**Hand-over after visit: direct drive rotary indexing actuator**

The customer builds assembly and inspection lines and will buy about 1,500 a year for its own plants. It needs a direct drive actuator that turns a dial to any angle, endlessly, and holds it there while stations work.

**Duty**
- 25 N m continuous, 75 N m peak; 127 rpm rated, 140 rpm top.
- Dials up to 100 kg and 5 kg m². A 60° index in 0.7 s, every 3 s.
- A central press pushes with up to 20 kN down the axis, only while the dial stands. Tilting load up to 200 N m at any time.
- 30,000 h at rated speed without regreasing.
- Cameras read parts at creep, so torque may waver by 2 N m at most.

**Fit to existing machines**
- Dial face 120 mm above the mounting face; clear 85 mm bore for pipes.
- Output: spigot 160 h7, 12.5 high, run-out within 0.05 mm; six M8 on 255, four M8 on 100, all 16 deep.
- Fixed side: spigot 220 h7, 12.5 high; four M10 on 260, 20 deep; three M8 on 190, 16 deep.
- Room: 310 mm wide, 350 mm deep over the connectors. At most 45 kg, since two people lift it in.
- Indoors, dry, IP20.

**Driver**
- Their cabinet driver stays: three-phase 200 V, 1.7 A rated, 5.1 A peak.
- It supplies 5 V AC for position feedback, splits each feedback cycle into 4,096 and expects 540,672 counts a turn. The angle must be known at switch-on.
- Existing cables: four-way power plug, ten-way signal plug.
- Any actuator must run on any driver with no alignment on site.

**Our side**
We are a machine shop with a winding room. Nobody at assembly has time to true parts by hand.

---

**What the dial asks for**

A 60° index in 0.7 s, half speeding up and half braking, needs 4 × 1.047 / 0.7² = 8.5 rad/s². With 5 kg m² of dial and 0.16 of rotor that is 44 N m. Over a 3 s cycle the heating torque is 44 × √(0.7/3) = 21 N m. The 75 and 25 N m ratings therefore cover the duty.

The structure has another worst case: 20 kN of thrust at a dwell, with 200 N m of tilt.

**A drum outside the stator**

The dial bolts on a 255 circle, so the turning part must reach that far out anyway. I make it a drum of 270 with the magnets inside, round a fixed stator of 241. Peak torque then needs a gap shear of 75 / (2π × 0.1205² × 0.032) = 26 kPa on a stack of 32.

A rotor inside the stator loses radius to the housing, yoke and teeth. At the full 310 allowed, a 10 mm housing, 9 of yoke and 24 of teeth leave a gap radius of 112. That needs 30 kPa on the same stack, in a wider unit.

**Twenty poles and a flat-faced magnet**

Twenty poles face 24 teeth with one coil each. Eight poles would need a yoke 2.5 times as thick, 22.5 instead of 9. That leaves a centre of 148 inside the stator, less than the bearing's outside diameter.

Each coil has 120 turns of 0.71 wire, with eight in series a phase. The motor should give about 17 N m/A: 29 N m at 1.7 A and 86 at 5.1 A. At 140 rpm it generates 17 × 14.7 / √3 = 144 V between lines, under the 200 V supply. Eight coils of about 14.7 m make 5.1 ohms a phase when cold, so rated current then loses 3 × 1.7² × 5.1 = 44 W, and more when hot. The stack is bonded straight onto the iron base; how warm the winding gets there has to be worked out.

The magnets are NdFeB loaves, 34 × 34 × 4. A flat face lets the gap grow from 0.5 in the middle to 1.7 at the flanks, which softens the pull between magnet and tooth. I expect 0.3 N m of cogging at most, to be tested. Peak torque shears each glue joint by 75 / 0.125 / 20 = 30 N, or 0.03 MPa.

The laminations are stamped from 0.5 mm M400-50A, and the end insulators are moulded in PBT. Liners, wedges and phase separators are die cut from a class F polyester laminate, since plain PET would limit the winding temperature before the class F wire does.

**One bearing for thrust and tilt**

Ordinary angular contact bearings of 120 bore are 180 outside and don't fit in a boss of 175. A thin pair fits, but takes 32 of height and needs its preload set. One sealed crossed roller bearing, 120 × 150 × 16, comes preloaded and carries both loads.

Thrust and tilt together equal 2 × 200 / 0.135 + 0.44 × 20,000 = 11.8 kN, against a static rating of about 43 kN. For life I take the 100 kg dial, the rotor and full tilt, with a load factor of 1.2: 4.2 kN against 24 kN dynamic, or about 45,000 h at 127 rpm.

Both rings slide on with 0.02 of play, so the fits don't change the preload. Twelve M5 screws at 3 N m hold each ring with about 36 kN. A gap of 0.5 between each clamp ring and the face it is screwed to makes it bear on the bearing alone.

**Drum, shaft and flange as three pieces**

In one piece, the bearing journal would lie inside the drum, with 65 mm of room beside it for a grinding wheel. I split the rotor, so shaft and flange can each be ground in one holding. All three are C45. Drum and shaft are forged and then turned; the flange is turned from hollow bar.

Eight M8 screws clamp the drum's web between flange and shaft head. The flange's sleeve sits straight in the shaft with 0.01 of play. With 0.02 at the journal, that allows 0.03 of run-out before the bearing's own, or 0.037 where the journal is at the small end of its g5.

Under full thrust the drum's roof bends most where it steps onto the shaft head, 10.5 thick: 20,000 × 42.5 / (2π × 85 × 10.5² / 6) = 87 MPa, or about 100 with the tilt. That leaves out the web, only 4 thick inside the pocket's sharp corner, and fatigue from the press strokes. Both have to be worked out before release.

**An iron base**

The base is sand cast in grey iron round one core, then turned, milled and ground at the bearing seat and the resolver well. In aluminium, the 150 seat would grow 0.07 mm more than the bearing over 40 K, and lose its fit.

A trough under the coils takes the leads. A lip reaches 4 mm up inside the drum with 1 mm of radial gap, and keeps dirt out without rubbing.

**540,672 counts, and no homing**

540,672 / 4,096 is 132 cycles a turn. A toothed rotor of 132 teeth gives them with no winding on the moving side. On 18 poles, neighbours differ by a third of a cycle, which makes three phases.

Alone, it can't say which tooth it reads. A second rotor, 2.5 off centre, gives one cycle a turn. It must be right within half a tooth, 1.36°, which is 0.06 of centring error. Seat, stator, hub and rotor are each allowed 0.01. The bearing and its fits add to that, but electrical trimming takes out the stator's share. Hub, rotor, smallest journal and bearing leave 0.01 + 0.01 + 0.0135 + 0.004 = 0.0375, so no part needs truing.

Both stages sit in a well in the underside, 37 mm below the magnets, behind a steel shield. Their carriers are aluminium and stainless steel. The 36 coils sit on moulded bobbins, and one ring-shaped board joins them.

Dowels, keys and a tabbed magnet comb tie magnets to resolver rotors and winding to resolver stators. I aim for the same commutation angle in every unit within 3 electrical degrees.

**Two leads through one flat**

Motor leads leave by a hole on the left of a milled flat, and the resolver lead by one 46 mm to the right. A rib carries the right-hand hole through the trough, so power and signal stay apart. A folded stainless box on two brass posts carries both connectors. Behind it, a small board on the flat has six trimmers that balance the resolver phases. No lead moves, and those to the connectors have slack to draw the box off.

**Building it, and opening it again**

The wound stator is bonded on the base, and the bearing is clamped. The magnets pull hard, so the finished rotor comes down on four jack screws. Its guide is 14 mm deep in the bearing before the magnets reach the stator. The inner ring is clamped from below.

Shield, resolver stators, resolver rotor and cover follow from the same side, so the resolvers can be serviced with the motor complete. The jack screws also lift the rotor out.

**Check against the brief**

- 75 N m peak: not shown. An estimated 82 with hot magnets, less about 2 of bearing drag, is only 7 % over. Saturation at 5.1 A has to be worked out, then tested.
- 25 N m continuous: to be tested. Hot magnets give about 27.7, and bearing and core drag take 2.6, so almost nothing is left. If it falls short, stack and magnets must be made longer.
- 127 and 140 rpm: not shown under load. The 144 V leaves out the drop over the winding's resistance and inductance, which must be added first.
- 60° in 0.7 s every 3 s: met by calculation, 44 N m peak and 21 heating.
- Holding at a dwell: open. There is no brake, so the customer must say how hard the stations push.
- 20 kN and 200 N m: met at a dwell for the bearing, 11.8 kN against 43, but not yet for the drum's web. Only 10 mm off the axis, 20 kN already makes the full 200 N m. Turning steadily under that thrust would wear the bearing out in a few hundred hours, so the manual must forbid it.
- 30,000 h: rolling life not shown. The 45,000 leaves out preload, and 13 % more load uses up the margin, so the maker must calculate it. The life of the grease is to be tested.
- Torque waver of 2 N m: to be tested; I expect about 0.8, from 2 % of ripple at 25 N m and 0.3 of cogging.
- Bore, faces, spigots and threads: met, with 85 clear, 132.5 − 12.5 = 120 between faces, spigots 12.5 high, M8 16 deep and M10 20.
- Run-out of 0.05: to be tested, with little to spare. With the smallest journal 0.013 is left for the bearing, and one of normal grade may take 0.025. This one is therefore ordered with an inner ring that runs true within 0.008, and costs more. That makes 0.037 + 0.008 = 0.045, and leaves 0.005 for errors in grinding shaft and flange.
- Room: met, 280 of 310 wide and 316.5 of 350 deep.
- 45 kg: met, about 38 by estimate.
- IP20: met, as the widest slot is 10 mm and 12.5 is the limit. The labyrinths won't stop coolant.
- Driver counts: met, 132 × 4,096 = 540,672. Its supply stays open with the voltage. Fit of the existing plugs, absolute angle and exchange without alignment: to be tested.
- No truing by hand: met for the mechanics, but six trimmers must be set on each unit.
- 1,500 a year: hours for winding, bonding and trimming are still to be worked out.

One more weak spot remains: a separate earth for the rotor is missed. It is earthed only through its bearing, and the model below has no other contact. A brush on the inner clamp ring, at a radius of 62, would slide about 89,000 km in 30,000 h at 127 rpm. Its material, its wear and where its dust goes have to be worked out and tried.

design.py (build123d, millimetres) builds the pieces and their assembly, and ends with product, the parts list, where each made piece names the folder of its shop programs. Its other words: bodies: what moves as one, the first standing still; joins: how the copies of a body hold; joints: a tree, each at 0 in the pose drawn; cables: drawn only; order: each copy with the way it comes from, and how far; show: about six seconds of the product at work; stands: false if it is held, hung or bolted down; mounted: what a wall, door or bench holds; in_place: wound, tied or threaded where it sits; carries: the load of its use; yearly: how many are made in a year; spec: the ratings, loads, sizes and flows of such a product; drives: what moves each axis; tools: tool points with their payload. Part 1 of 2:

FILE: design.py
"""Direct drive rotary indexing actuator, 75 N m: an outer-rotor servo motor on one crossed roller bearing, with an 85 mm bore."""

from math import cos, radians, sin, tan

from build123d import *


# ---------------------------------------------------------------- Sizes
BORE_D = 85
MOUNT_Z, DIAL_Z, TOP_Z = 12.5, 132.5, 145  # mounting face, dial face and flange top
TABLE_ANGLE = 30
FIT = 0.04  # play of a centring spigot, off the shaft
SLIP = 0.1  # play of a slip or bonded fit
CLOSE = 0.02  # play of the pilots and keys that locate the resolvers
FREE = 0.4  # play where a piece is located by something else
CLAMP_GAP = 0.5  # left under a clamp ring, so that it bears on the bearing alone
PITCH = {2.5: 0.45, 3: 0.5, 4: 0.7, 5: 0.8, 8: 1.25, 10: 1.5}
CLEARANCE = {2.5: 2.9, 3: 3.4, 4: 4.5, 5: 5.5, 8: 9}
COUNTERBORE = {3: 6, 4: 8, 5: 9.5, 8: 14}
COUNTERSINK = {3: 6.9}

# Crossed roller bearing RB 12016, greased for life. It is preloaded, so both rings slide on and are clamped.
# The 20 kN thrust is a load at a dwell, with a static safety of 3.7. With the heaviest dial that the motor indexes
# (100 kg) and 200 N m of tilt, its L10 life at 127 rpm is 45,000 h.
BEARING_BORE, BEARING_D, BEARING_W, BEARING_Z = 120, 150, 16, 79
ROLLERS, ROLLER_D, ROLLER_PCD = 60, 6, 135
INNER_SHOULDER_D, OUTER_SHOULDER_D = 126, 141
JOURNAL_D, HOUSING_D = BEARING_BORE - 0.02, BEARING_D + 0.02  # the middles of g5 and H7

# Base
BASE_D, BASE_TOP, BASE_SPIGOT_D = 280, 54.5, 220
LIP_D, LIP_BORE, LIP_TOP = 254, 244, 62  # labyrinth lip inside the drum
TROUGH_Z, TROUGH_IN_D, TROUGH_OUT_D = 24, 204, 237  # floor of the ring trough for the leads
BOSS_D, BOSS_TOP, STATOR_Z, STATOR_SHOULDER_D = 175, 97, 65, 184
KNEE_D, KNEE_Z = 185, 55  # the trough's inner wall stays as cast, and stands steep until it is past the end insulator
CHAMBER_D, CHAMBER_FROM, CHAMBER_TO = 160, 44, 68  # cored out of the boss
WELL_D, WELL_DEPTH = 174, 32  # resolver well in the underside
FLAT_Y, FLAT_TOP = 127, 49
KEY_W, KEY_L, KEY_SUNK, KEY_Z = 6, 16, 3.5, 86  # parallel key DIN 6885 A
KEY_SEAT_W, KEY_SEAT_L, KEYWAY_W = KEY_W - 0.03, KEY_L + 0.2, KEY_W + 0.05  # P9 in the boss and D10 in the stator
LEAD_HOLE_D, LEAD_X, MOTOR_LEAD_Z, RESOLVER_LEAD_Z = 10, 23, 34, 25  # motor leads left, resolver lead right; its plug passes the hole
MOTOR_HOLE_DEPTH, RESOLVER_HOLE_DEPTH = 16, 46
BRIDGE_W, BRIDGE_TOP, BRIDGE_DRAFT = 20, 35, 10  # a rib that carries the resolver lead's hole through the trough
EARTH_AT = (-34, 23)

# Hole circles: count, circle diameter, first angle, thread
DIAL_HOLES = (6, 255, -27.5, 8)
BRAKE_HUB_HOLES = (4, 100, 0, 8)
FLANGE_SCREWS = (8, 135, 0, 8)
MOUNT_HOLES = (4, 260, 45, 10)
BRAKE_HOLES = (3, 190, 90, 8)
OUTER_SCREWS = (12, 162, 15, 5)
INNER_SCREWS = (12, 108, 0, 5)
WELL_SCREWS = (6, 163, 30, 4)
COVER_SCREWS = (4, 163, 45, 3)
PULLER_HOLES = (2, 163, 0, 4)  # screws in these lift the cover out of the well
HUB_SCREWS = (6, 93, 30, 3)

# One chain of dowels and keys ties the magnets to the resolver rotors, and the winding to the resolver stators,
# so that every unit has the same commutation angle within 3 electrical degrees. A dowel's holes are both blind.
DOWEL_HOLE = (1, 135, 22.5, 6)  # shaft to drum
DOWEL_L, DOWEL_SUNK, DOWEL_ROOM = 16, 8, 6
HUB_DOWEL, SEAT_DOWEL = (1, 93, 180, 3), (1, 163, 180, 3)  # shaft to resolver hub, and base to resolver seat
PIN_DOWEL_L, PIN_DOWEL_SUNK, PIN_DOWEL_ROOM = 10, 6, 5
DRILLED = {2.5: 10, 3: 11, 4: 12, 5: 16, 8: 20, 10: 25}  # full-diameter depth of a blind tapped hole
TAPPED = {2.5: 8, 3: 8.5, 4: 9.5, 5: 12.5, 8: 16, 10: 20}

# Drum, measured down from the dial face
DRUM_D, DRUM_H, RECESS_D, RECESS_DEPTH = 270, 74.5, 235, 1
RELIEF_FROM, RELIEF_TO, RELIEF_DEPTH, SKIRT_STEP, SKIRT_STEP_H = 59, 63.5, 0.4, 0.7, 3
DRUM_BORE, MAGNET_STOP, ROOF_D, ROOF_T = 250, 34.5, 241, 15.5
POCKET_D, POCKET_DEPTH, WEB_T, WEB_BORE = 154, 7.5, 4, 115
SKIRT_BORE, SKIRT_DEPTH = 256, 8  # seat of the magnet comb
COMB_KEY_W, COMB_KEY_TO = 6, 131  # the notch that clocks the comb

# Flange, measured down from its top
FLANGE_D, FLANGE_T = 160, 13.3  # output spigot 160 h7
FLANGE_SEAT = TOP_Z - DIAL_Z + POCKET_DEPTH
SLEEVE_D, FLANGE_H, HEAD_SUNK = 114, 40, 14
SLEEVE_PLAY = 0.01  # the ground sleeve centres it straight in the shaft, so that the spigot runs true within 0.045, with the smallest journal and the bearing's own 0.008

# Hollow shaft, measured down from its head
SHAFT_Z = DIAL_Z - POCKET_DEPTH - WEB_T
HEAD_D, HEAD_T = 170, 12
TUBE_D, SHAFT_L = 99, 113
GUIDE_L = 31  # below the journal: it is 14 deep in the bearing before the magnets reach the stator
SHAFT_SHOULDER = SHAFT_Z - BEARING_Z - BEARING_W
SHAFT_JOURNAL = SHAFT_Z - BEARING_Z
SHAFT_STEP = SHAFT_JOURNAL + GUIDE_L
SHAFT_SOCKET = SHAFT_Z - TOP_Z + FLANGE_H + 0.3

# Clamp rings: twelve M5 at 3 N m hold each ring down with 36 kN, which bends it to 170 MPa at most
OUTER_RING_D, OUTER_RING_T, OUTER_HEAD_SUNK = 184, 10, 5
OUTER_RING_BORE = 128  # it reaches in under the flange screws, so that jack screws can stand on it
STACK_RELIEF_D, STACK_RELIEF = 173, 2  # it clears a stator stack that is 7 % too high
OUTER_NOSE = BOSS_TOP + CLAMP_GAP - BEARING_Z - BEARING_W
INNER_RING_D, INNER_RING_T = 130, 9.5
INNER_RING_H = INNER_RING_T + CLAMP_GAP + GUIDE_L

# Motor: 20 poles, 24 tooth coils; 17 N m an ampere, with 1.7 T in the teeth
POLES, MAGNET_T, MAGNET_H = 20, 4, 34
MAGNET_W = 34  # with a flat face this width cancels the cogging, to 0.3 N m at 0.2 either way
COMB_T, COMB_BORE, COMB_PLAY = 2, 245, 0.2
SLOTS, STATOR_D, SHEET_T, STATOR_SHEETS = 24, 241, 0.5, 64
TOOTH_W, SLOT_FROM, SLOT_TO, SLOT_MOUTH, SLOT_R, KEYWAY_TO = 17, 96.5, 117.5, 4, 0.6, 90.3
INSULATOR_T, INSULATOR_BORE, INSULATOR_D, INSULATOR_WALL = 3, 188.4, 239.4, 2  # 3 mm of creepage from the end turns to the core
INNER_RIM_H, OUTER_RIM_H, RIM_DRAFT, SADDLE_R = 7.5, 10, 1, 1  # the rims stand higher than the end turns
LINER_T, LINER_R, LINER_MOUTH, WEDGE_T, WEDGE_W = 0.25, 0.5, 4.6, 1, 12  # each lip of the liner laps the wedge by 3.7
COIL_FROM, COIL_TO = 97.2, SLOT_TO - LINER_T - WEDGE_T
STACK_H = STATOR_SHEETS * SHEET_T
LINED_H = STACK_H + 2 * INSULATOR_T
SEPARATOR_T, SEPARATOR_W, SEPARATOR_H = 0.5, 19.3, LINED_H + 6
HALF_PITCH = 180 / SLOTS
MAGNET_Z = DIAL_Z - MAGNET_STOP - MAGNET_H

# Resolvers: 132 teeth x 4096 = 540,672 counts a turn, and one eccentric cycle for the absolute angle.
# To name the right tooth the eccentric must be read within 1.36 degrees, which is 0.06 off centre. Seat, stator, hub and
# rotor each have 0.01; the trimmers take out what the stator has, with the bearing seat's run-out, and 0.7 degrees is left.
RESOLVER_POLES, RESOLVER_TEETH, RESOLVER_SHEETS = 18, 132, 8
RESOLVER_D, RESOLVER_ROTOR_D, RESOLVER_GAP = 152, 120, 0.3
COARSE_D, ECCENTRIC = 114, 2.5
POLE_W, POLE_ROOT, NOTCH_W, NOTCH_DEPTH = 7, 71, 1.6, 1.1
POLE_PITCH = 360 / RESOLVER_POLES
FIRST_POLE = POLE_PITCH / 4  # from the tab; the coarse stack lies face down, so that its poles stand between the fine ones
TAB_W, STATOR_TAB_TO, SEAT_KEYWAY_TO, ROTOR_TAB_TO, HUB_KEYWAY_TO = 4, 77.5, 78, 51.4, 51.2  # every sheet is keyed by a tab of its own
FINE_Z, SPACER_T, RING_BORE, ROTOR_SPACER_D = 14, 5, 144, 113
RESOLVER_H = RESOLVER_SHEETS * SHEET_T
COARSE_Z = FINE_Z + RESOLVER_H + SPACER_T
SEAT_Z, SPACER_Z = COARSE_Z + RESOLVER_H, (FINE_Z - SPACER_T, COARSE_Z - SPACER_T)
BOBBIN_L, BOBBIN_W, BOBBIN_H, BOBBIN_WALL, BOBBIN_DRAFT, WINDING_T = 9, 12, 8.6, 0.9, 0.7, 1.2
PIN_CHEEK, WIRE_SLOT = 2.4, 2  # the bobbin's outer cheek carries its two pins
PIN_D, PIN_GAUGE, PIN_SUNK, FINE_PIN_L = 0.8, 9.6, 3.5, 9
COARSE_PIN_L = FINE_PIN_L + COARSE_Z - FINE_Z
COIL_BOARD_BORE, COIL_BOARD_D, COIL_BOARD_T, PIN_HOLE_D = 122, RESOLVER_D - FREE, 1.2, 1
TONGUE_W, TONGUE_TO, COIL_SOCKET_AT = 13, 77.5, 72.3
LEAD_ANGLE, CHANNEL_W, CHANNEL_FROM, PLUG_BAY_H = 285, 14, 81, 6.5  # the lead's way down the outside of the seat
SHIELD_T, SHIELD_D, SHIELD_BORE = 1.5, WELL_D - 1.2, 104
COVER_Z, COVER_T = 0.5, 3
SEAT_LEDGE, SEAT_SKIRT, SEAT_PILOT, SEAT_SUNK = WELL_DEPTH - SHIELD_T - SEAT_Z, SEAT_Z - COVER_Z - COVER_T, 8, 6.5
HUB_D, HUB_END_D, HUB_COLLAR_D, HUB_COLLAR_T, HUB_SUNK = 105, 102, 112, 2.5, 3.5
HUB_FLOOR, HUB_STEP, HUB_STOP = SHAFT_Z - SHAFT_L - COVER_Z, SPACER_Z[0] - COVER_Z, SEAT_Z - COVER_Z
MAZE_GAP, MAZE_D, MAZE_H = 0.5, 119, 12  # the cover's boss reaches up round the lower rotor spacer: a labyrinth that doesn't rub
MAZE_END_GAP = 1.5  # under that spacer, which stands lower when the rotor stacks are high

# Connector box
BOX_W, BOX_H, BOX_FACE, BOX_Z, BOX_T, BOX_R, CORNER_GAP = 88, 26, 163.5, 30, 0.8, 0.8, 0.2
BOX_DEPTH = BOX_FACE - FLAT_Y
POWER_X, SIGNAL_X, CONNECTOR_Z, POST_X, POST_Z = -26, 27.5, 30.5, 39.75, 35
POWER_W, POWER_H, POWER_OUT, POWER_IN, HOOD_W, HOOD_TOP, WING_REACH, WING_H = 13.6, 15, 13, 12.5, 9.6, 10, 10.4, 6
POWER_PITCH = (6.4, 7)
SIGNAL_W, SIGNAL_OUT, SIGNAL_IN, LATCH_W = 14, 10, 11, 7
LATCH_ROOT, LATCH_KNEE = 6.9, 2.7  # where the slit under a latch's arm ends, and where it is widest
SIGNAL_PITCH = (4, 2.5)
WINDOW_PLAY, BARB = 0.2, 0.7  # a latch still laps the panel by 0.5 when its housing floats away from it
LATCH_NECK = BARB + WINDOW_PLAY
BITE = 0.05  # interference of a contact or plug in its housing
RELIEF_SLOTS = ((POWER_X, 10), (SIGNAL_X, 9))  # centre and width of the slots in the top bend
POST_AF, POST_STUD_D, POST_STUD, POST_L = 5.5, 4, 8, BOX_DEPTH - BOX_T
POST_RELIEF_D, POST_RELIEF_L, POST_CHAMFER = 3, 1.5, 0.7

# Trimming board
BOARD_W, BOARD_H, BOARD_T, BOARD_R, BOARD_LIFT = 38, 22, 1.6, 1, 4
BOARD_HOLES, BOARD_HOLE_D = [(-13.5, -7.7), (13.5, -7.7)], 2.7
IN_SOCKET_AT, OUT_SOCKET_AT = (0, 7.8), (0, -7.8)
SOCKET_WAYS, SOCKET_T, SOCKET_H, MATED_H = 8, 2.9, 4.3, 6.3  # JST SH
TRIMMER_W, TRIMMER_H, TRIMMERS_X = 4, 2, (-12.5, -7.5, -2.5, 2.5, 7.5, 12.5)  # in a row between the sockets

BOTTOM = (Align.CENTER, Align.CENTER, Align.MIN)
TOP = (Align.CENTER, Align.CENTER, Align.MAX)


# ---------------------------------------------------------------- Half sections of the turned pieces
# A corner is (radius, height), with its chamfer "C" or radius "R" as on a drawing.
def undercut(radius, shoulder, way, depth=0.4):
    """A relief like DIN 509 E, from a shoulder out along its seat; in a bore its depth is negative."""
    return [(radius - depth, shoulder), (radius - depth, shoulder + way), (radius, shoulder + 2.5 * way)]


BASE_UNDER = [(BASE_SPIGOT_D / 2 - FIT / 4, 0, "C1"), *undercut(BASE_SPIGOT_D / 2 - FIT / 4, MOUNT_Z, -1)[::-1], (BASE_D / 2, MOUNT_Z, "C2")]  # spigot 220 h7
BASE_RIM = [(BASE_D / 2, BASE_TOP, "C3"), (LIP_D / 2, BASE_TOP, "R1"), (LIP_D / 2, LIP_TOP, "C0.5")]
BASE_TROUGH = [(LIP_BORE / 2, LIP_TOP), (TROUGH_OUT_D / 2, TROUGH_Z, "R4"), (TROUGH_IN_D / 2, TROUGH_Z, "R4"), (KNEE_D / 2, KNEE_Z, "R10"), (STATOR_SHOULDER_D / 2, STATOR_Z)]
BASE_BOSS = [*undercut(BOSS_D / 2 - SLIP / 2, STATOR_Z, 1), (BOSS_D / 2 - SLIP / 2, BOSS_TOP, "C1")]
BASE_SEAT = [(HOUSING_D / 2, BOSS_TOP, "C0.5"), (HOUSING_D / 2, BEARING_Z), (OUTER_SHOULDER_D / 2, BEARING_Z, "C0.5")]
BASE_CHAMBER = [(OUTER_SHOULDER_D / 2, CHAMBER_TO), (CHAMBER_D / 2, CHAMBER_TO, "R5"), (CHAMBER_D / 2, CHAMBER_FROM, "R5"), (OUTER_SHOULDER_D / 2, CHAMBER_FROM)]
BASE_WELL = [(OUTER_SHOULDER_D / 2, WELL_DEPTH, "C0.5"), (WELL_D / 2, WELL_DEPTH), (WELL_D / 2, 0, "C0.8")]

DRUM_WALL = [(DRUM_D / 2, 0, "C0.8"), (DRUM_D / 2, -RELIEF_FROM), (DRUM_D / 2 - RELIEF_DEPTH, -RELIEF_FROM), (DRUM_D / 2 - RELIEF_DEPTH, 1.2 - RELIEF_TO), (DRUM_D / 2, -RELIEF_TO)]
DRUM_SKIRT = [(DRUM_D / 2, SKIRT_STEP_H - DRUM_H), (DRUM_D / 2 - SKIRT_STEP, SKIRT_STEP_H - SKIRT_STEP - DRUM_H), (DRUM_D / 2 - SKIRT_STEP, -DRUM_H, "C0.3")]
DRUM_INSIDE = [
    (SKIRT_BORE / 2, -DRUM_H, "C0.8"), (SKIRT_BORE / 2, SKIRT_DEPTH - DRUM_H), (DRUM_BORE / 2, SKIRT_DEPTH - DRUM_H, "C0.3"), (DRUM_BORE / 2, -MAGNET_STOP),
    (DRUM_BORE / 2 - 1.5, -MAGNET_STOP), (DRUM_BORE / 2 - 1.5, 7 - MAGNET_STOP), (ROOF_D / 2, 12 - MAGNET_STOP), (ROOF_D / 2, -ROOF_T, "R2"),
]
DRUM_PILOT = [(HEAD_D / 2, -ROOF_T, "C0.5"), (HEAD_D / 2, -POCKET_DEPTH - WEB_T), (WEB_BORE / 2, -POCKET_DEPTH - WEB_T, "C0.5")]
DRUM_TOP = [(WEB_BORE / 2, -POCKET_DEPTH, "C0.5"), (POCKET_D / 2, -POCKET_DEPTH), (POCKET_D / 2, -RECESS_DEPTH, "C0.5"), (RECESS_D / 2, -RECESS_DEPTH, "R0.5"), (RECESS_D / 2, 0, "C0.3")]

FLANGE_UNDER = [
    ((SLEEVE_D - SLEEVE_PLAY) / 2, -FLANGE_H, "C1"), *undercut((SLEEVE_D - SLEEVE_PLAY) / 2, -FLANGE_SEAT, -1)[::-1], ((POCKET_D - FREE) / 2, -FLANGE_SEAT, "C0.8"),
    ((POCKET_D - FREE) / 2, -FLANGE_T), (FLANGE_D / 2 - FIT / 4, -FLANGE_T, "C1"),
]
FLANGE_TOP = [(FLANGE_D / 2 - FIT / 4, 0, "C1.2"), (BORE_D / 2, 0, "C1"), (BORE_D / 2, -FLANGE_H, "C0.3")]

SHAFT_TUBE = [((TUBE_D - CLOSE) / 2, -SHAFT_L, "C0.6"), *undercut((TUBE_D - CLOSE) / 2, -SHAFT_STEP, -1)[::-1]]
SHAFT_GUIDE = [((BEARING_BORE - SLIP) / 2, -SHAFT_STEP, "C1"), ((BEARING_BORE - SLIP) / 2, -SHAFT_JOURNAL - 2)]
SHAFT_SEAT = [(JOURNAL_D / 2, -SHAFT_JOURNAL - 1), *undercut(JOURNAL_D / 2, -SHAFT_SHOULDER, -1)[::-1]]
SHAFT_NECK = [(INNER_SHOULDER_D / 2, -SHAFT_SHOULDER, "C0.3"), (INNER_SHOULDER_D / 2, -HEAD_T, "R1")]
SHAFT_HEAD = [((HEAD_D - FIT) / 2, -HEAD_T, "C0.5"), ((HEAD_D - FIT) / 2, 0, "C0.6")]
SHAFT_PILOT = [(SLEEVE_D / 2, 0, "C0.8"), *undercut(SLEEVE_D / 2, -SHAFT_SOCKET, 1, -0.4)[::-1]]
SHAFT_BORE = [(BORE_D / 2, -SHAFT_SOCKET, "C0.3"), (BORE_D / 2, -SHAFT_L, "C0.3")]

OUTER_RING_OUTSIDE = [
    ((BEARING_D - SLIP) / 2, 0, "C0.5"), ((BEARING_D - SLIP) / 2, OUTER_NOSE), (STACK_RELIEF_D / 2, OUTER_NOSE, "C0.3"), (STACK_RELIEF_D / 2, OUTER_NOSE + STACK_RELIEF),
    (OUTER_RING_D / 2, OUTER_NOSE + STACK_RELIEF, "C0.5"), (OUTER_RING_D / 2, OUTER_NOSE + OUTER_RING_T, "C0.5"),
]
OUTER_RING_INSIDE = [(OUTER_RING_BORE / 2, OUTER_NOSE + OUTER_RING_T, "C0.5"), (OUTER_RING_BORE / 2, OUTER_NOSE, "C0.3"), (OUTER_SHOULDER_D / 2, OUTER_NOSE), (OUTER_SHOULDER_D / 2, 0, "C0.3")]
INNER_RING_OUTSIDE = [(INNER_RING_D / 2, 0, "C0.5"), (INNER_RING_D / 2, INNER_RING_H, "C1.5")]
INNER_RING_INSIDE = [
    ((BEARING_BORE + SLIP) / 2, INNER_RING_H, "C0.5"), ((BEARING_BORE + SLIP) / 2, INNER_RING_T, "R0.8"), ((TUBE_D + FREE) / 2, INNER_RING_T, "C0.5"), ((TUBE_D + FREE) / 2, 0, "C0.3"),
]

HUB_OUTSIDE = [
    (HUB_END_D / 2, 0, "C0.5"), (HUB_END_D / 2, HUB_STEP), ((HUB_D - CLOSE) / 2, HUB_STEP, "C0.5"), ((HUB_D - CLOSE) / 2, HUB_STOP),
    (HUB_COLLAR_D / 2, HUB_STOP, "C0.3"), (HUB_COLLAR_D / 2, HUB_STOP + HUB_COLLAR_T, "C0.3"),
]
HUB_INSIDE = [(TUBE_D / 2, HUB_STOP + HUB_COLLAR_T, "C0.5"), (TUBE_D / 2, HUB_FLOOR), (BORE_D / 2, HUB_FLOOR, "C0.3"), (BORE_D / 2, 0, "C0.3")]
SEAT_OUTSIDE = [
    ((WELL_D - FREE) / 2, -SEAT_SKIRT, "C0.3"), ((WELL_D - FREE) / 2, SEAT_LEDGE - SEAT_PILOT - 1), ((WELL_D - CLOSE) / 2, SEAT_LEDGE - SEAT_PILOT), ((WELL_D - CLOSE) / 2, SEAT_LEDGE, "C0.6"),
]
SEAT_INSIDE = [(RING_BORE / 2, SEAT_LEDGE, "C0.3"), (RING_BORE / 2, 0, "C0.3"), (RESOLVER_D / 2, 0), (RESOLVER_D / 2, -SEAT_SKIRT, "C0.5")]
COVER_RIM = [((WELL_D - FREE) / 2, 0, "C0.3"), ((WELL_D - FREE) / 2, COVER_T, "C0.3")]
COVER_BOSS = [(MAZE_D / 2, COVER_T, "R1"), (MAZE_D / 2, MAZE_H, "C0.3")]
COVER_MAZE = [
    (ROTOR_SPACER_D / 2 + MAZE_GAP, MAZE_H, "C0.5"), (ROTOR_SPACER_D / 2 + MAZE_GAP, HUB_STEP - MAZE_END_GAP),
    (HUB_END_D / 2 + MAZE_GAP, HUB_STEP - MAZE_END_GAP, "C0.5"), (HUB_END_D / 2 + MAZE_GAP, 0, "C0.3"),
]


def ring(bore, outside, height, edge):
    return [(outside / 2, 0, edge), (outside / 2, height, edge), (bore / 2, height, edge), (bore / 2, 0, edge)]


STATOR_SPACER = ring(RING_BORE, RESOLVER_D - SLIP, SPACER_T, "C0.3")
ROTOR_SPACER = ring(HUB_D, ROTOR_SPACER_D, SPACER_T, "C0.3")


# ---------------------------------------------------------------- Sketch and hole helpers
def outline(corners, plane=Plane.XY):
    """A closed sketch through the corners, each with its chamfer or radius."""
    with BuildSketch(plane) as sketch:
        with BuildLine():
            Polyline(*[corner[:2] for corner in corners], close=True)
        make_face()
        for x, y, *edge in corners:
            if edge:
                vertex = sketch.vertices().sort_by_distance((x, y, 0))[0]
                (chamfer if edge[0][0] == "C" else fillet)(vertex, float(edge[0][1:]))
    return sketch.sketch


def half_section(corners):
    return outline(corners, Plane.XZ)


def mirrored(corners):
    """Completes half an outline about its X axis."""
    return corners + [(x, -y, *edge) for x, y, *edge in reversed(corners)]


def polar(radius, angle):
    return radius * cos(radians(angle)), radius * sin(radians(angle))


def spots(circle):
    count, diameter, first, _ = circle
    return [polar(diameter / 2, first + 360 * k / count) for k in range(count)]


def on_circle(circle, z, down=False):
    """Places on a hole circle, on a face that looks up or down."""
    return [Location((x, y, z), (180 * down, 0, 0)) for x, y in spots(circle)]


def on_flat(x, z, out=0):
    """A place on the base's flat, or so far in front of it, with Z pointing outward."""
    return Location((x, -FLAT_Y - out, z), (90, 0, 0))


def blind_hole(d, depth=None):
    """A countersunk blind hole below Z = 0 that ends in the drill's point; a thread is drawn at its major diameter."""
    core, depth = (d, depth) if depth else (d - PITCH[d], DRILLED[d])
    mouth = 0.4 if d >= 8 else 0.15
    wall = [(d / 2, -depth)] if core == d else [(d / 2, -TAPPED[d]), (core / 2, -TAPPED[d]), (core / 2, -depth)]
    with BuildPart() as hole:
        revolve(half_section([(0, 0), (d / 2 + mouth, 0), (d / 2, -mouth), *wall, (0, -depth - core / 2 * tan(radians(20)))]), Axis.Z)
    return hole.part


def threads(circle, z0, z1):
    d = circle[3]
    return [{"male": False, "d": d, "pitch": PITCH[d], "from": [x, y, z0], "to": [x, y, z1]} for x, y in spots(circle)]


# ---------------------------------------------------------------- Housing and rotor
FLAT_TAPS = [(POST_STUD_D, -POST_X, POST_Z), (POST_STUD_D, POST_X, POST_Z), (4, *EARTH_AT), *[(2.5, x, BOX_Z + y) for x, y in BOARD_HOLES]]  # thread, x, z
LEAD_HOLES = [(-LEAD_X, MOTOR_LEAD_Z), (LEAD_X, RESOLVER_LEAD_Z)]
COMB_KEY_ANGLE = 180 / POLES  # between the first two magnets


def lead_bridge():
    """The rib across the trough, with its ends buried in the walls."""
    foot, inner = BRIDGE_W / 2 + (BRIDGE_TOP - TROUGH_Z) * tan(radians(BRIDGE_DRAFT)), WELL_D / 2 + 3
    flank = [(BRIDGE_W / 2, BRIDGE_TOP, "R4"), (foot, TROUGH_Z, "R3"), (foot + 3, TROUGH_Z), (foot + 3, TROUGH_Z - 1)]
    section = [(LEAD_X + x, *rest) for x, *rest in flank] + [(LEAD_X - x, *rest) for x, *rest in reversed(flank)]
    with BuildPart() as bridge:
        extrude(outline(section, Plane.XZ.offset(inner)), LIP_BORE / 2 - inner, dir=(0, -1, 0))
    return bridge.part


def make_base():
    bridge, dowel_hole = lead_bridge(), blind_hole(SEAT_DOWEL[3], PIN_DOWEL_SUNK + 1)
    with BuildPart() as base:
        revolve(half_section(BASE_UNDER + BASE_RIM + BASE_TROUGH + BASE_BOSS + BASE_SEAT + BASE_CHAMBER + BASE_WELL), Axis.Z)
        add(bridge)
        with Locations((0, -FLAT_Y, 0)):
            Box(BASE_D, BASE_D / 2 - FLAT_Y, FLAT_TOP, align=(Align.CENTER, Align.MAX, Align.MIN), mode=Mode.SUBTRACT)
        with BuildSketch(Plane.XZ.offset(BOSS_D / 2 - KEY_SUNK)):
            with Locations((0, KEY_Z)):
                SlotOverall(KEY_SEAT_L, KEY_SEAT_W, rotation=90)
        extrude(amount=KEY_W, mode=Mode.SUBTRACT)
        for at, depth in zip(LEAD_HOLES, (MOTOR_HOLE_DEPTH, RESOLVER_HOLE_DEPTH)):
            with Locations(on_flat(*at)):
                CounterSinkHole(LEAD_HOLE_D / 2, LEAD_HOLE_D / 2 + 0.4, depth, 90)
        with Locations(*on_circle(SEAT_DOWEL, WELL_DEPTH, down=True)):
            add(dowel_hole, mode=Mode.SUBTRACT)
        for circle, z, down in ((MOUNT_HOLES, MOUNT_Z, True), (BRAKE_HOLES, 0, True), (WELL_SCREWS, WELL_DEPTH, True), (OUTER_SCREWS, BOSS_TOP, False)):
            hole = blind_hole(circle[3])
            with Locations(*on_circle(circle, z, down)):
                add(hole, mode=Mode.SUBTRACT)
        for d, x, z in FLAT_TAPS:
            hole = blind_hole(d)
            with Locations(on_flat(x, z)):
                add(hole, mode=Mode.SUBTRACT)
    return base.part


def make_drum():
    dial_hole = blind_hole(DIAL_HOLES[3])
    with BuildPart() as drum:
        revolve(half_section(DRUM_WALL + DRUM_SKIRT + DRUM_INSIDE + DRUM_PILOT + DRUM_TOP), Axis.Z)
        with BuildSketch(Plane.XY.offset(-DRUM_H).rotated((0, 0, COMB_KEY_ANGLE))):
            with Locations((COMB_KEY_TO - COMB_KEY_W, 0)):
                SlotOverall(2 * COMB_KEY_W, COMB_KEY_W)
        extrude(amount=SKIRT_DEPTH, mode=Mode.SUBTRACT)
        with Locations(*spots(DIAL_HOLES)):
            add(dial_hole, mode=Mode.SUBTRACT)
        with Locations(*spots(FLANGE_SCREWS)):
            Hole(CLEARANCE[8] / 2)
        with Locations(*spots(DOWEL_HOLE)):
            Hole((DOWEL_HOLE[3] + SLIP) / 2)
    return drum.part


def make_flange():
    brake_hole, dowel_hole = blind_hole(BRAKE_HUB_HOLES[3]), blind_hole(DOWEL_HOLE[3] + SLIP, DOWEL_ROOM)
    with BuildPart() as flange:
        revolve(half_section(FLANGE_UNDER + FLANGE_TOP), Axis.Z)
        with Locations(*spots(FLANGE_SCREWS)):
            CounterBoreHole(CLEARANCE[8] / 2, COUNTERBORE[8] / 2, HEAD_SUNK)
            CounterSinkHole(COUNTERBORE[8] / 2, COUNTERBORE[8] / 2 + 0.4, 1, 90)
        with Locations(*spots(BRAKE_HUB_HOLES)):
            add(brake_hole, mode=Mode.SUBTRACT)
        with Locations(*on_circle(DOWEL_HOLE, -FLANGE_SEAT, down=True)):
            add(dowel_hole, mode=Mode.SUBTRACT)
    return flange.part


def make_hollow_shaft():
    holes = [  # hole, circle, face, whether that looks down
        (blind_hole(DOWEL_HOLE[3], DOWEL_SUNK + 1), DOWEL_HOLE, 0, False),
        (blind_hole(INNER_SCREWS[3]), INNER_SCREWS, -SHAFT_STEP, True),
        (blind_hole(HUB_SCREWS[3]), HUB_SCREWS, -SHAFT_L, True),
        (blind_hole(HUB_DOWEL[3], PIN_DOWEL_SUNK + 1), HUB_DOWEL, -SHAFT_L, True),
    ]
    with BuildPart() as shaft:
        revolve(half_section(SHAFT_TUBE + SHAFT_GUIDE + SHAFT_SEAT + SHAFT_NECK + SHAFT_HEAD + SHAFT_PILOT + SHAFT_BORE), Axis.Z)
        with Locations(*spots(FLANGE_SCREWS)):
            CounterSinkHole(FLANGE_SCREWS[3] / 2, FLANGE_SCREWS[3] / 2 + 0.4, HEAD_T + 1, 90)
        for hole, circle, z, down in holes:
            with Locations(*on_circle(circle, z, down)):
                add(hole, mode=Mode.SUBTRACT)
    return shaft.part


def make_outer_clamp_ring():
    with BuildPart() as clamp:
        revolve(half_section(OUTER_RING_OUTSIDE + OUTER_RING_INSIDE), Axis.Z)
        with Locations(*on_circle(OUTER_SCREWS, OUTER_NOSE + OUTER_RING_T)):
            CounterBoreHole(CLEARANCE[5] / 2, COUNTERBORE[5] / 2, OUTER_HEAD_SUNK)
    return clamp.part


def make_inner_clamp_ring():
    """A cup, whose wall reaches up over the shaft's guide to the bearing."""
    with BuildPart() as clamp:
        revolve(half_section(INNER_RING_OUTSIDE + INNER_RING_INSIDE), Axis.Z)
        with Locations(*spots(INNER_SCREWS)):
            Hole(CLEARANCE[5] / 2)
    return clamp.part


# ---------------------------------------------------------------- Motor
def slot_half_width(radius):
    return (radius * sin(radians(HALF_PITCH)) - TOOTH_W / 2) / cos(radians(HALF_PITCH))


SLOT_ROOT = (SLOT_FROM, slot_half_width(SLOT_FROM), f"R{SLOT_R}")
STATOR_SLOT = mirrored([SLOT_ROOT, (SLOT_TO, slot_half_width(SLOT_TO), f"R{SLOT_R}"), (SLOT_TO, SLOT_MOUTH / 2), (STATOR_D / 2 + 0.5, SLOT_MOUTH / 2)])
KEYWAY = [(-KEYWAY_W / 2, 3 - BOSS_D / 2), (-KEYWAY_W / 2, -KEYWAY_TO, "R0.3"), (KEYWAY_W / 2, -KEYWAY_TO, "R0.3"), (KEYWAY_W / 2, 3 - BOSS_D / 2)]


def make_stator_lamination():
    slot, keyway = outline(STATOR_SLOT), outline(KEYWAY)
    with BuildPart() as lamination:
        with BuildSketch():
            Circle(STATOR_D / 2)
            Circle(BOSS_D / 2, mode=Mode.SUBTRACT)
            add(keyway, mode=Mode.SUBTRACT)
            with PolarLocations(0, SLOTS, HALF_PITCH):
                add(slot, mode=Mode.SUBTRACT)
        extrude(amount=SHEET_T, dir=(0, 0, 1))
    return lamination.part


def insulator_rim(bore, height):
    lean = height * tan(radians(RIM_DRAFT))
    return half_section([(bore / 2, 0), (bore / 2 + INSULATOR_WALL, 0), (bore / 2 + INSULATOR_WALL - lean, height, "R0.5"), (bore / 2 + lean, height, "R0.5")])


def make_end_insulator():
    """A saddle on each tooth's end, between two rims that hold the end turns. The outer rim is open at each slot for the winding needle."""
    rims = [insulator_rim(INSULATOR_BORE, INNER_RIM_H), insulator_rim(INSULATOR_D - 2 * INSULATOR_WALL, OUTER_RIM_H)]
    start, half = (INSULATOR_BORE + INSULATOR_WALL) / 2 - 0.2, TOOTH_W / 2
    section = outline([(-half, 0), (half, 0), (half, INSULATOR_T, f"R{SADDLE_R}"), (-half, INSULATOR_T, f"R{SADDLE_R}")], Plane.YZ.offset(start))
    with BuildPart() as saddle:
        extrude(section, (INSULATOR_D - INSULATOR_WALL) / 2 - start, dir=(1, 0, 0))
    with BuildPart() as mouth:
        with BuildSketch():
            with Locations((INSULATOR_D / 2, 0)):
                Rectangle(3 * INSULATOR_WALL, LINER_MOUTH)
        extrude(amount=OUTER_RIM_H, taper=-RIM_DRAFT)
    with BuildPart() as insulator:
        for rim in rims:
            revolve(rim, Axis.Z)
        with PolarLocations(0, SLOTS):
            add(saddle.part)
        with PolarLocations(0, SLOTS, HALF_PITCH):
            add(mouth.part, mode=Mode.SUBTRACT)
    return insulator.part


def make_slot_liner():
    """A folded channel whose lips turn in under the tooth tips; the origin is the middle of its back, at the lower end."""
    depth, inset = SLOT_TO - SLOT_FROM, LINER_T / cos(radians(HALF_PITCH))
    outside = [(x, slot_half_width(SLOT_FROM + x), f"R{LINER_R + LINER_T}") for x in (0, depth)]
    inside = [(x, slot_half_width(SLOT_FROM + x) - inset, f"R{LINER_R}") for x in (depth - LINER_T, LINER_T)]
    lip = [(depth, LINER_MOUTH / 2), (depth - LINER_T, LINER_MOUTH / 2)]
    with BuildPart() as liner:
        extrude(outline(mirrored(outside + lip + inside)), LINED_H, dir=(0, 0, 1))
    return liner.part


def make_phase_separator():
    with BuildPart() as separator:
        with BuildSketch():
            RectangleRounded(SEPARATOR_W, SEPARATOR_H, 1)
        extrude(amount=SEPARATOR_T)
    return separator.part


def make_slot_wedge():
    with BuildPart() as wedge:
        with BuildSketch():
            RectangleRounded(WEDGE_W, LINED_H, 1)
        extrude(amount=WEDGE_T)
    return wedge.part


def coil_build(radius):
    """How thick the winding lies on a tooth: it fills its half of the slot, up to the separator."""
    return radius * tan(radians(HALF_PITCH)) - TOOTH_W / 2 - LINER_T - SEPARATOR_T / 2 / cos(radians(HALF_PITCH))


def make_stator_coil():
    """120 turns round a lined tooth that points along X, drawn as one solid"""
    width = TOOTH_W + 2 * LINER_T
    with BuildPart() as coil:
        for radius in (COIL_FROM, COIL_TO):
            build = coil_build(radius)
            with BuildSketch(Plane.YZ.offset(radius - COIL_FROM)):
                RectangleRounded(width + 2 * build, LINED_H + 2 * build, build)
        loft(ruled=True)
        Box(4 * (COIL_TO - COIL_FROM), width, LINED_H, mode=Mode.SUBTRACT)
        for side in (-1, 1):  # the wedges press its outer layer flat
            split(bisect_by=Plane.YZ.rotated((0, 0, side * HALF_PITCH)).offset(COIL_TO - COIL_FROM * cos(radians(HALF_PITCH))), keep=Keep.BOTTOM)
    return coil.part


def make_magnet():
    """A loaf on a glue line of 0.05: its flat face lets the air gap widen toward the flanks."""
    back, face = (DRUM_BORE - SLIP) / 2, DRUM_BORE / 2 - MAGNET_T
    with BuildPart() as magnet:
        revolve(half_section([(face - 1, 0), (back, 0, "C0.5"), (back, MAGNET_H, "C0.5"), (face - 1, MAGNET_H)]), Axis.Z)
        with Locations((face, 0, 0)):
            Box(MAGNET_T, MAGNET_W, MAGNET_H, align=(Align.MIN, Align.CENTER, Align.MIN), mode=Mode.INTERSECT)
    return magnet.part


def make_magnet_comb():
    """Its pockets space the magnets while they are glued, and its tab clocks them to the drum."""
    with BuildSketch() as pocket:
        Circle((DRUM_BORE + COMB_PLAY) / 2)
        Rectangle(DRUM_BORE, MAGNET_W + COMB_PLAY, align=(Align.MIN, Align.CENTER), mode=Mode.INTERSECT)
        Circle(COMB_BORE / 2 - 1, mode=Mode.SUBTRACT)
    with BuildPart() as comb:
        with BuildSketch():
            Circle((SKIRT_BORE - COMB_PLAY) / 2)
            with PolarLocations(COMB_KEY_TO - COMB_KEY_W, 1, COMB_KEY_ANGLE):
                SlotOverall(2 * COMB_KEY_W - FREE, COMB_KEY_W - SLIP)
            Circle(COMB_BORE / 2, mode=Mode.SUBTRACT)
            with PolarLocations(0, POLES):
                add(pocket.sketch, mode=Mode.SUBTRACT)
        extrude(amount=COMB_T)
    return comb.part


# ---------------------------------------------------------------- Resolvers
def pole_gap():
    """The room between two resolver poles, with a flat seat for each bobbin."""
    half, inner = radians(180 / RESOLVER_POLES), RESOLVER_ROTOR_D / 2 - 1.5
    flank = lambda along: (along * cos(half) + POLE_W / 2 * sin(half), along * sin(half) - POLE_W / 2 * cos(half))
    return [flank(inner), (*flank(POLE_ROOT), "R0.3"), (POLE_ROOT / cos(half), 0), (flank(POLE_ROOT)[0], -flank(POLE_ROOT)[1], "R0.3"), (flank(inner)[0], -flank(inner)[1])]


POLE_FACE = RESOLVER_ROTOR_D / 2 + RESOLVER_GAP
POLE_ANGLES = [FIRST_POLE + k * POLE_PITCH for k in range(RESOLVER_POLES)]
POLE_NOTCH = mirrored([(POLE_FACE + NOTCH_DEPTH, NOTCH_W / 2), (POLE_FACE - 1, NOTCH_W / 2)])
POLE_NOTCH_ANGLES = [pole + side * 180 / RESOLVER_TEETH for pole in POLE_ANGLES for side in (-1, 1)]
ROTOR_NOTCH = mirrored([(RESOLVER_ROTOR_D / 2 - NOTCH_DEPTH, NOTCH_W / 2), (RESOLVER_ROTOR_D / 2 + 0.5, NOTCH_W / 2)])


def make_resolver_stator_lamination():
    gap, notch = outline(pole_gap()), outline(POLE_NOTCH)
    with BuildPart() as lamination:
        with BuildSketch():
            Circle((RESOLVER_D - CLOSE) / 2)
            Rectangle(STATOR_TAB_TO, TAB_W - CLOSE, align=(Align.MIN, Align.CENTER))
            Circle(POLE_FACE, mode=Mode.SUBTRACT)
            with PolarLocations(0, RESOLVER_POLES, FIRST_POLE + POLE_PITCH / 2):
                add(gap, mode=Mode.SUBTRACT)
            with Locations(*[Rot(0, 0, angle) for angle in POLE_NOTCH_ANGLES]):
                add(notch, mode=Mode.SUBTRACT)
        extrude(amount=SHEET_T, dir=(0, 0, 1))
    return lamination.part


def hub_hole():
    """The bore of a resolver rotor, with the tab that clocks it."""
    with BuildSketch() as hole:
        Circle(HUB_D / 2)
        with Locations((ROTOR_TAB_TO, 0)):
            Rectangle(HUB_D, TAB_W - CLOSE, align=(Align.MIN, Align.CENTER), mode=Mode.SUBTRACT)
    return hole.sketch


def make_fine_rotor_lamination():
    hole, notch = hub_hole(), outline(ROTOR_NOTCH)
    with BuildPart() as lamination:
        with BuildSketch():
            Circle(RESOLVER_ROTOR_D / 2)
            add(hole, mode=Mode.SUBTRACT)
            with PolarLocations(0, RESOLVER_TEETH):
                add(notch, mode=Mode.SUBTRACT)
        extrude(amount=SHEET_T, dir=(0, 0, 1))
    return lamination.part


def make_coarse_rotor_lamination():
    hole = hub_hole()
    with BuildPart() as lamination:
        with BuildSketch():
            with Locations((ECCENTRIC, 0)):
                Circle(COARSE_D / 2)
            add(hole, mode=Mode.SUBTRACT)
        extrude(amount=SHEET_T, dir=(0, 0, 1))
    return lamination.part


WINDOW_W, WINDOW_H = POLE_W + SLIP, RESOLVER_H + FREE  # a bobbin also goes on a stack that is 7 % too high
TUBE_W, TUBE_H = WINDOW_W + 2 * BOBBIN_WALL, WINDOW_H + 2 * BOBBIN_WALL
CHEEKS = [((BOBBIN_WALL - BOBBIN_L) / 2, BOBBIN_WALL), ((BOBBIN_L - PIN_CHEEK) / 2, PIN_CHEEK)]  # middle and thickness
BOBBIN_PINS = [(CHEEKS[1][0], side * PIN_GAUGE / 2) for side in (-1, 1)]
BOBBIN_R, WINDING_L = POLE_ROOT - BOBBIN_L / 2, BOBBIN_L - BOBBIN_WALL - PIN_CHEEK
WINDING_X = (BOBBIN_WALL - PIN_CHEEK) / 2


def bobbin_window():
    """The opening for the pole, which widens toward the yoke by its draft."""
    with BuildPart() as window:
        with BuildSketch(Plane.YZ.offset(-BOBBIN_L / 2)):
            Rectangle(WINDOW_W, WINDOW_H)
        extrude(amount=BOBBIN_L, taper=-BOBBIN_DRAFT)
    return window.part


def make_resolver_bobbin(cored=True):
    """A coil former along X, parted at Z = 0. The wire's ends leave by a slot in the outer cheek, and are wrapped on its pins."""
    window = bobbin_window()
    with BuildPart() as bobbin:
        with BuildSketch():
            Rectangle(BOBBIN_L - BOBBIN_WALL, TUBE_W)
        extrude(amount=TUBE_H / 2, taper=BOBBIN_DRAFT)
        with BuildSketch():
            for x, thickness in CHEEKS:
                with Locations((x, 0)):
                    Rectangle(thickness, BOBBIN_W)
        extrude(amount=BOBBIN_H / 2, taper=BOBBIN_DRAFT)
        mirror(about=Plane.XY)
        with BuildSketch(Plane.XY.offset(-TUBE_H / 2)):
            Rectangle(BOBBIN_L, WIRE_SLOT, align=(Align.MIN, Align.CENTER))
        extrude(amount=BOBBIN_H, dir=(0, 0, -1), mode=Mode.SUBTRACT)
        with Locations(*[(x, y, -BOBBIN_H / 2) for x, y in BOBBIN_PINS]):
            Cylinder((PIN_D + SLIP) / 2, PIN_SUNK, align=BOTTOM, mode=Mode.SUBTRACT)
        if cored:
            add(window, mode=Mode.SUBTRACT)
    return bobbin.part


def make_resolver_coil():
    with BuildPart() as coil:
        with BuildSketch(Plane.YZ):
            RectangleRounded(TUBE_W + 2 * WINDING_T, TUBE_H + 2 * WINDING_T, WINDING_T)
            Rectangle(TUBE_W, TUBE_H, mode=Mode.SUBTRACT)
        extrude(amount=WINDING_L / 2, both=True)
    return coil.part


def pole_pins(angle):
    """Where the two pins of the bobbin at that angle pass the coil board."""
    return [tuple((Rot(0, 0, angle) * Pos(BOBBIN_R + x, y)).position)[:2] for x, y in BOBBIN_PINS]


def make_coil_board():
    """It joins the coils of both stages, whose pins stand in turn round it; its socket sits on the tongue, over a fine pole."""
    pins = [pin for k in range(2 * RESOLVER_POLES) for pin in pole_pins(k * POLE_PITCH / 2)]
    with BuildPart() as board:
        with BuildSketch():
            Circle(COIL_BOARD_D / 2)
            Rectangle(TONGUE_TO, TONGUE_W, align=(Align.MIN, Align.CENTER))
            fillet(vertices().filter_by(lambda corner: corner.X > COIL_SOCKET_AT and abs(corner.Y) > 1), 0.8)
            Circle(COIL_BOARD_BORE / 2, mode=Mode.SUBTRACT)
            with Locations(*pins):
                Circle(PIN_HOLE_D / 2, mode=Mode.SUBTRACT)
        extrude(amount=COIL_BOARD_T)
    return board.part


def make_resolver_hub():
    dowel_hole = blind_hole(HUB_DOWEL[3] + FIT, PIN_DOWEL_ROOM)
    with BuildPart() as hub:
        revolve(half_section(HUB_OUTSIDE + HUB_INSIDE), Axis.Z)
        with Locations((HUB_KEYWAY_TO, 0, 0)):
            Box(HUB_D, TAB_W, HUB_STOP + HUB_COLLAR_T, align=(Align.MIN, Align.CENTER, Align.MIN), mode=Mode.SUBTRACT)
        with Locations(*on_circle(HUB_SCREWS, 0, down=True)):
            CounterBoreHole(CLEARANCE[3] / 2, COUNTERBORE[3] / 2, HUB_SUNK, HUB_FLOOR + 1)
        with Locations(*on_circle(HUB_DOWEL, HUB_FLOOR)):
            add(dowel_hole, mode=Mode.SUBTRACT)
    return hub.part


def make_resolver_seat():
    """Both stators are bonded in its one bore. It has its own screws and dowel, and the cover only hangs on it."""
    screw_hole, dowel_hole = blind_hole(COVER_SCREWS[3]), blind_hole(SEAT_DOWEL[3] + FIT, PIN_DOWEL_ROOM)
    underside = Plane.XY.offset(-SEAT_SKIRT)
    with BuildPart() as seat:
        revolve(half_section(SEAT_OUTSIDE + SEAT_INSIDE), Axis.Z)
        with BuildSketch(underside):
            Rectangle(SEAT_KEYWAY_TO, TAB_W, align=(Align.MIN, Align.CENTER))
            with PolarLocations(CHANNEL_FROM + CHANNEL_W, 1, LEAD_ANGLE):
                SlotOverall(2 * CHANNEL_W, CHANNEL_W)
        extrude(amount=SEAT_SKIRT + SEAT_LEDGE, mode=Mode.SUBTRACT)
        with BuildSketch(underside):
            Rectangle(WELL_D, CHANNEL_W, rotation=LEAD_ANGLE, align=(Align.MIN, Align.CENTER))
        extrude(amount=PLUG_BAY_H, mode=Mode.SUBTRACT)
        with Locations(*on_circle(WELL_SCREWS, -SEAT_SKIRT, down=True)):
            CounterBoreHole(CLEARANCE[4] / 2, COUNTERBORE[4] / 2, SEAT_SUNK)
        with Locations(*on_circle(COVER_SCREWS, -SEAT_SKIRT, down=True)):
            add(screw_hole, mode=Mode.SUBTRACT)
        with Locations(*on_circle(SEAT_DOWEL, SEAT_LEDGE)):
            add(dowel_hole, mode=Mode.SUBTRACT)
    return seat.part

def make_stator_spacer():
    with BuildPart() as spacer:
        revolve(half_section(STATOR_SPACER), Axis.Z)
    return spacer.part


def make_rotor_spacer():
    with BuildPart() as spacer:
        revolve(half_section(ROTOR_SPACER), Axis.Z)
    return spacer.part


def make_flux_shield():
    with BuildPart() as shield:
        with BuildSketch():
            Circle(SHIELD_D / 2)
            Circle(SHIELD_BORE / 2, mode=Mode.SUBTRACT)
            with Locations(*spots(WELL_SCREWS)):
                Circle(CLEARANCE[4] / 2, mode=Mode.SUBTRACT)
            with Locations(*spots(SEAT_DOWEL)):
                Circle(CLEARANCE[SEAT_DOWEL[3]] / 2, mode=Mode.SUBTRACT)
        extrude(amount=SHIELD_T)
    return shield.part


def make_bottom_cover():
    with BuildPart() as cover:
        revolve(half_section(COVER_RIM + COVER_BOSS + COVER_MAZE), Axis.Z)
        with Locations(*on_circle(COVER_SCREWS, 0, down=True)):
            CounterSinkHole(CLEARANCE[3] / 2, COUNTERSINK[3] / 2, COVER_T + 1, 90)
        with Locations(*spots(PULLER_HOLES)):
            Hole(PULLER_HOLES[3] / 2)
    return cover.part


# ---------------------------------------------------------------- Connector box
BOX_BEND = BOX_R + BOX_T
FACE_W, FACE_H = BOX_W - 2 * BOX_BEND, BOX_H - 2 * BOX_BEND
LID_W = BOX_W - 2 * (BOX_T + CORNER_GAP)  # top and bottom lie between the sides
BOX_SCREWS = [(side * POST_X, POST_Z - BOX_Z) for side in (-1, 1)]


def panel_windows():
    """The two connector cut-outs, as outlines on the box's face."""
    w, h, s = POWER_W / 2 + WINDOW_PLAY, POWER_H / 2 + WINDOW_PLAY, SIGNAL_W / 2 + WINDOW_PLAY
    ear, ear_h, hood, latch = WING_REACH - BARB, WING_H / 2 + WINDOW_PLAY, HOOD_W / 2 + WINDOW_PLAY, LATCH_W / 2 + WINDOW_PLAY
    power = [(w, -h), (w, -ear_h), (ear, -ear_h), (ear, ear_h), (w, ear_h), (w, h), (hood, h), (hood, HOOD_TOP + SLIP)]
    signal = [(latch, BARB - HOOD_TOP), (latch, -s), (s, -s), (s, s), (latch, s), (latch, HOOD_TOP - BARB)]
    return [[(at + x, CONNECTOR_Z - BOX_Z + y) for x, y in half + [(-x, y) for x, y in reversed(half)]] for at, half in ((POWER_X, power), (SIGNAL_X, signal))]


def make_connector_box():
    """A tray folded back from its face, which lies in Z = 0."""
    windows = [outline(window) for window in panel_windows()]
    with BuildPart() as box:
        Box(FACE_W, FACE_H, BOX_T, align=TOP)
        for turn, reach, bend_w, wall_w in ((0, FACE_W, FACE_H, BOX_H), (180, FACE_W, FACE_H, BOX_H), (90, FACE_H, FACE_W, LID_W), (270, FACE_H, FACE_W, LID_W)):
            across = Plane.XZ.rotated((0, 0, turn))
            with BuildSketch(across):
                with Locations((reach / 2, -BOX_BEND)):
                    Circle(BOX_BEND)
                    Circle(BOX_R, mode=Mode.SUBTRACT)
                    Rectangle(BOX_BEND, BOX_BEND, align=(Align.MIN, Align.MIN), mode=Mode.INTERSECT)
            extrude(amount=bend_w / 2, both=True)
            with BuildSketch(across):
                with Locations((reach / 2 + BOX_R, -BOX_BEND)):
                    Rectangle(BOX_T, BOX_DEPTH - BOX_BEND, align=(Align.MIN, Align.MAX))
            extrude(amount=wall_w / 2, both=True)
        for window in windows:
            extrude(window, BOX_T, dir=(0, 0, -1), mode=Mode.SUBTRACT)
        for x, width in RELIEF_SLOTS:
            with Locations((x, FACE_H / 2, 0)):
                Box(width, BOX_BEND, BOX_BEND + 0.5, align=(Align.CENTER, Align.MIN, Align.MAX), mode=Mode.SUBTRACT)
        with Locations(*BOX_SCREWS):
            Hole(CLEARANCE[2.5] / 2, BOX_T)
    return box.part


POST_CORNER = POST_AF / 2 / cos(radians(30))


def make_box_post():
    """Its chamfer clears the box's bend, however the hexagon stands when it is tight."""
    hole, neck, stud = blind_hole(2.5), POST_RELIEF_D / 2, POST_STUD_D / 2
    with BuildPart() as post:
        with BuildSketch():
            RegularPolygon(POST_AF / 2, 6, major_radius=False)
        extrude(amount=POST_L)
        revolve(half_section([(POST_CORNER - POST_CHAMFER, POST_L), (POST_CORNER + 1, POST_L), (POST_CORNER + 1, POST_L - POST_CHAMFER - 1)]), Axis.Z, mode=Mode.SUBTRACT)
        revolve(half_section([(0, 0), (neck, 0), (neck, -POST_RELIEF_L), (stud, -POST_RELIEF_L), (stud, -POST_STUD, "C0.5"), (0, -POST_STUD)]), Axis.Z)
        with Locations((0, 0, POST_L)):
            add(hole, mode=Mode.SUBTRACT)
    return post.part


def make_trimming_board():
    with BuildPart() as board:
        with BuildSketch():
            RectangleRounded(BOARD_W, BOARD_H, BOARD_R)
            with Locations(*BOARD_HOLES):
                Circle(BOARD_HOLE_D / 2, mode=Mode.SUBTRACT)
        extrude(amount=BOARD_T)
    return board.part


# ---------------------------------------------------------------- Bought parts
def make_bearing_inner_ring():
    r, v, mid = ROLLER_PCD / 2, ROLLER_D * 0.72, BEARING_W / 2
    with BuildPart() as inner:
        revolve(half_section([(BEARING_BORE / 2, 0, "C0.6"), (r - 1, 0), (r - 1, mid - v + 1), (r - v, mid), (r - 1, mid + v - 1), (r - 1, BEARING_W), (BEARING_BORE / 2, BEARING_W, "C0.6")]), Axis.Z)
    return inner.part


def make_bearing_outer_ring():
    """The outer ring; its two seals and the rollers, whose axes cross in turn, are drawn in one with it"""
    r, v, mid = ROLLER_PCD / 2, ROLLER_D * 0.69, BEARING_W / 2
    lower = [(BEARING_D / 2, 0, "C0.6"), (r + 1, 0), (r + 1, 0.4), (r - 0.96, 0.4), (r - 0.96, 1.6), (r + 1, 1.6), (r + 1, mid - v + 1)]
    with BuildPart() as outer:
        revolve(half_section(lower + [(r + v, mid)] + [(x, BEARING_W - z, *edge) for x, z, *edge in reversed(lower)]), Axis.Z)
        with Locations(*[Rot(0, 0, 360 * k / ROLLERS) * Location((r, 0, mid), (0, 45 - 90 * (k % 2), 0)) for k in range(ROLLERS)]):
            Cylinder(ROLLER_D / 2, ROLLER_D - 0.6)
    return outer.part


def make_cap_screw(d, length):
    head, key = {3: (5.5, 2.5), 4: (7, 3), 5: (8.5, 4), 8: (13, 6)}[d]  # ISO 4762
    with BuildPart() as screw:
        revolve(half_section([(0, -length), (d / 2, -length, f"C{min(0.12 * d, 0.6)}"), (d / 2, 0), (head / 2, 0), (head / 2, d, f"C{d / 10}"), (0, d)]), Axis.Z)
        with BuildSketch(Plane.XY.offset(d)):
            RegularPolygon(key / 2, 6, major_radius=False)
        extrude(amount=-0.55 * d, mode=Mode.SUBTRACT)
    return screw.part


def make_pan_screw(d, length, head, height, washers=()):
    """A cross-recessed pan head; washers: diameter and thickness of each captive one, from the work up."""
    corners, z = [(0, -length), (d / 2, -length, f"C{0.12 * d}"), (d / 2, 0)], 0
    for across, thick in washers:
        corners, z = corners + [(across / 2, z), (across / 2, z + thick, "C0.1")], z + thick
    with BuildPart() as screw:
        revolve(half_section(corners + [(head / 2, z), (head / 2, z + height, f"R{0.5 * height}"), (0, z + height)]), Axis.Z)
        with Locations(Location((0, 0, z + height), (0, 0, 30)), Location((0, 0, z + height), (0, 0, 120))):
            Box(0.6 * head, 0.15 * head, 0.65 * height, align=TOP, mode=Mode.SUBTRACT)
    return screw.part


def make_countersunk_screw(d, length):
    head, key = 2.24 * d, {3: 2}[d]  # ISO 10642
    with BuildPart() as screw:
        revolve(half_section([(0, -length), (d / 2, -length, f"C{0.12 * d}"), (d / 2, (d - head) / 2), (head / 2, 0), (0, 0)]), Axis.Z)
        with BuildSketch():
            RegularPolygon(key / 2, 6, major_radius=False)
        extrude(amount=-0.4 * d, mode=Mode.SUBTRACT)
    return screw.part


def make_dowel(d, length):
    with BuildPart() as dowel:
        Cylinder((d + 0.008) / 2, length, align=BOTTOM)  # m6
        chamfer(dowel.edges().filter_by(GeomType.CIRCLE), d / 10)
    return dowel.part


def make_terminal_pin(length):
    with BuildPart() as pin:
        Cylinder(PIN_D / 2, length, align=TOP)
        chamfer(pin.edges().filter_by(GeomType.CIRCLE), 0.2)
    return pin.part


def make_key():
    with BuildPart() as key:
        with BuildSketch():
            SlotOverall(KEY_L, KEY_W, rotation=90)
        extrude(amount=KEY_W)
        chamfer(key.edges().group_by(Axis.Z)[-1], 0.3)
    return key.part


def make_grommet():
    """It is slit, so that it goes round leads that have their plugs on; the slit is drawn shut"""
    stem, rim, bore = LEAD_HOLE_D / 2 + 0.2, LEAD_HOLE_D / 2 + 1.5, 2.3
    with BuildPart() as grommet:
        revolve(half_section([(bore, -7), (stem, -7, "C0.6"), (stem, 0), (rim, 0), (rim, 1.5, "R0.6"), (bore, 1.5, "R0.6")]), Axis.Z)
    return grommet.part


LUG_T, LUG_REACH, LUG_H = 0.8, 7, 9


def make_earth_lug():
    with BuildPart() as lug:
        with BuildSketch():
            Circle(4)
            Rectangle(3.6, LUG_REACH + 1.8, align=(Align.CENTER, Align.MIN))
            Circle(2.15, mode=Mode.SUBTRACT)
        extrude(amount=LUG_T)
        with BuildSketch(Plane.XY.offset(LUG_T)):
            with Locations((0, LUG_REACH)):
                Circle(1.7)
                Circle(0.95, mode=Mode.SUBTRACT)
        extrude(amount=LUG_H - LUG_T)
    return lug.part


def make_board_spacer():
    with BuildPart() as spacer:
        Cylinder(2.5, BOARD_LIFT, align=BOTTOM)
        Hole(BOARD_HOLE_D / 2)
    return spacer.part


def grid(pitch, rows):
    return [(side * pitch[0] / 2, (row - (rows - 1) / 2) * pitch[1]) for side in (-1, 1) for row in range(rows)]


POWER_WAYS, SIGNAL_WAYS = grid(POWER_PITCH, 2), grid(SIGNAL_PITCH, 5)
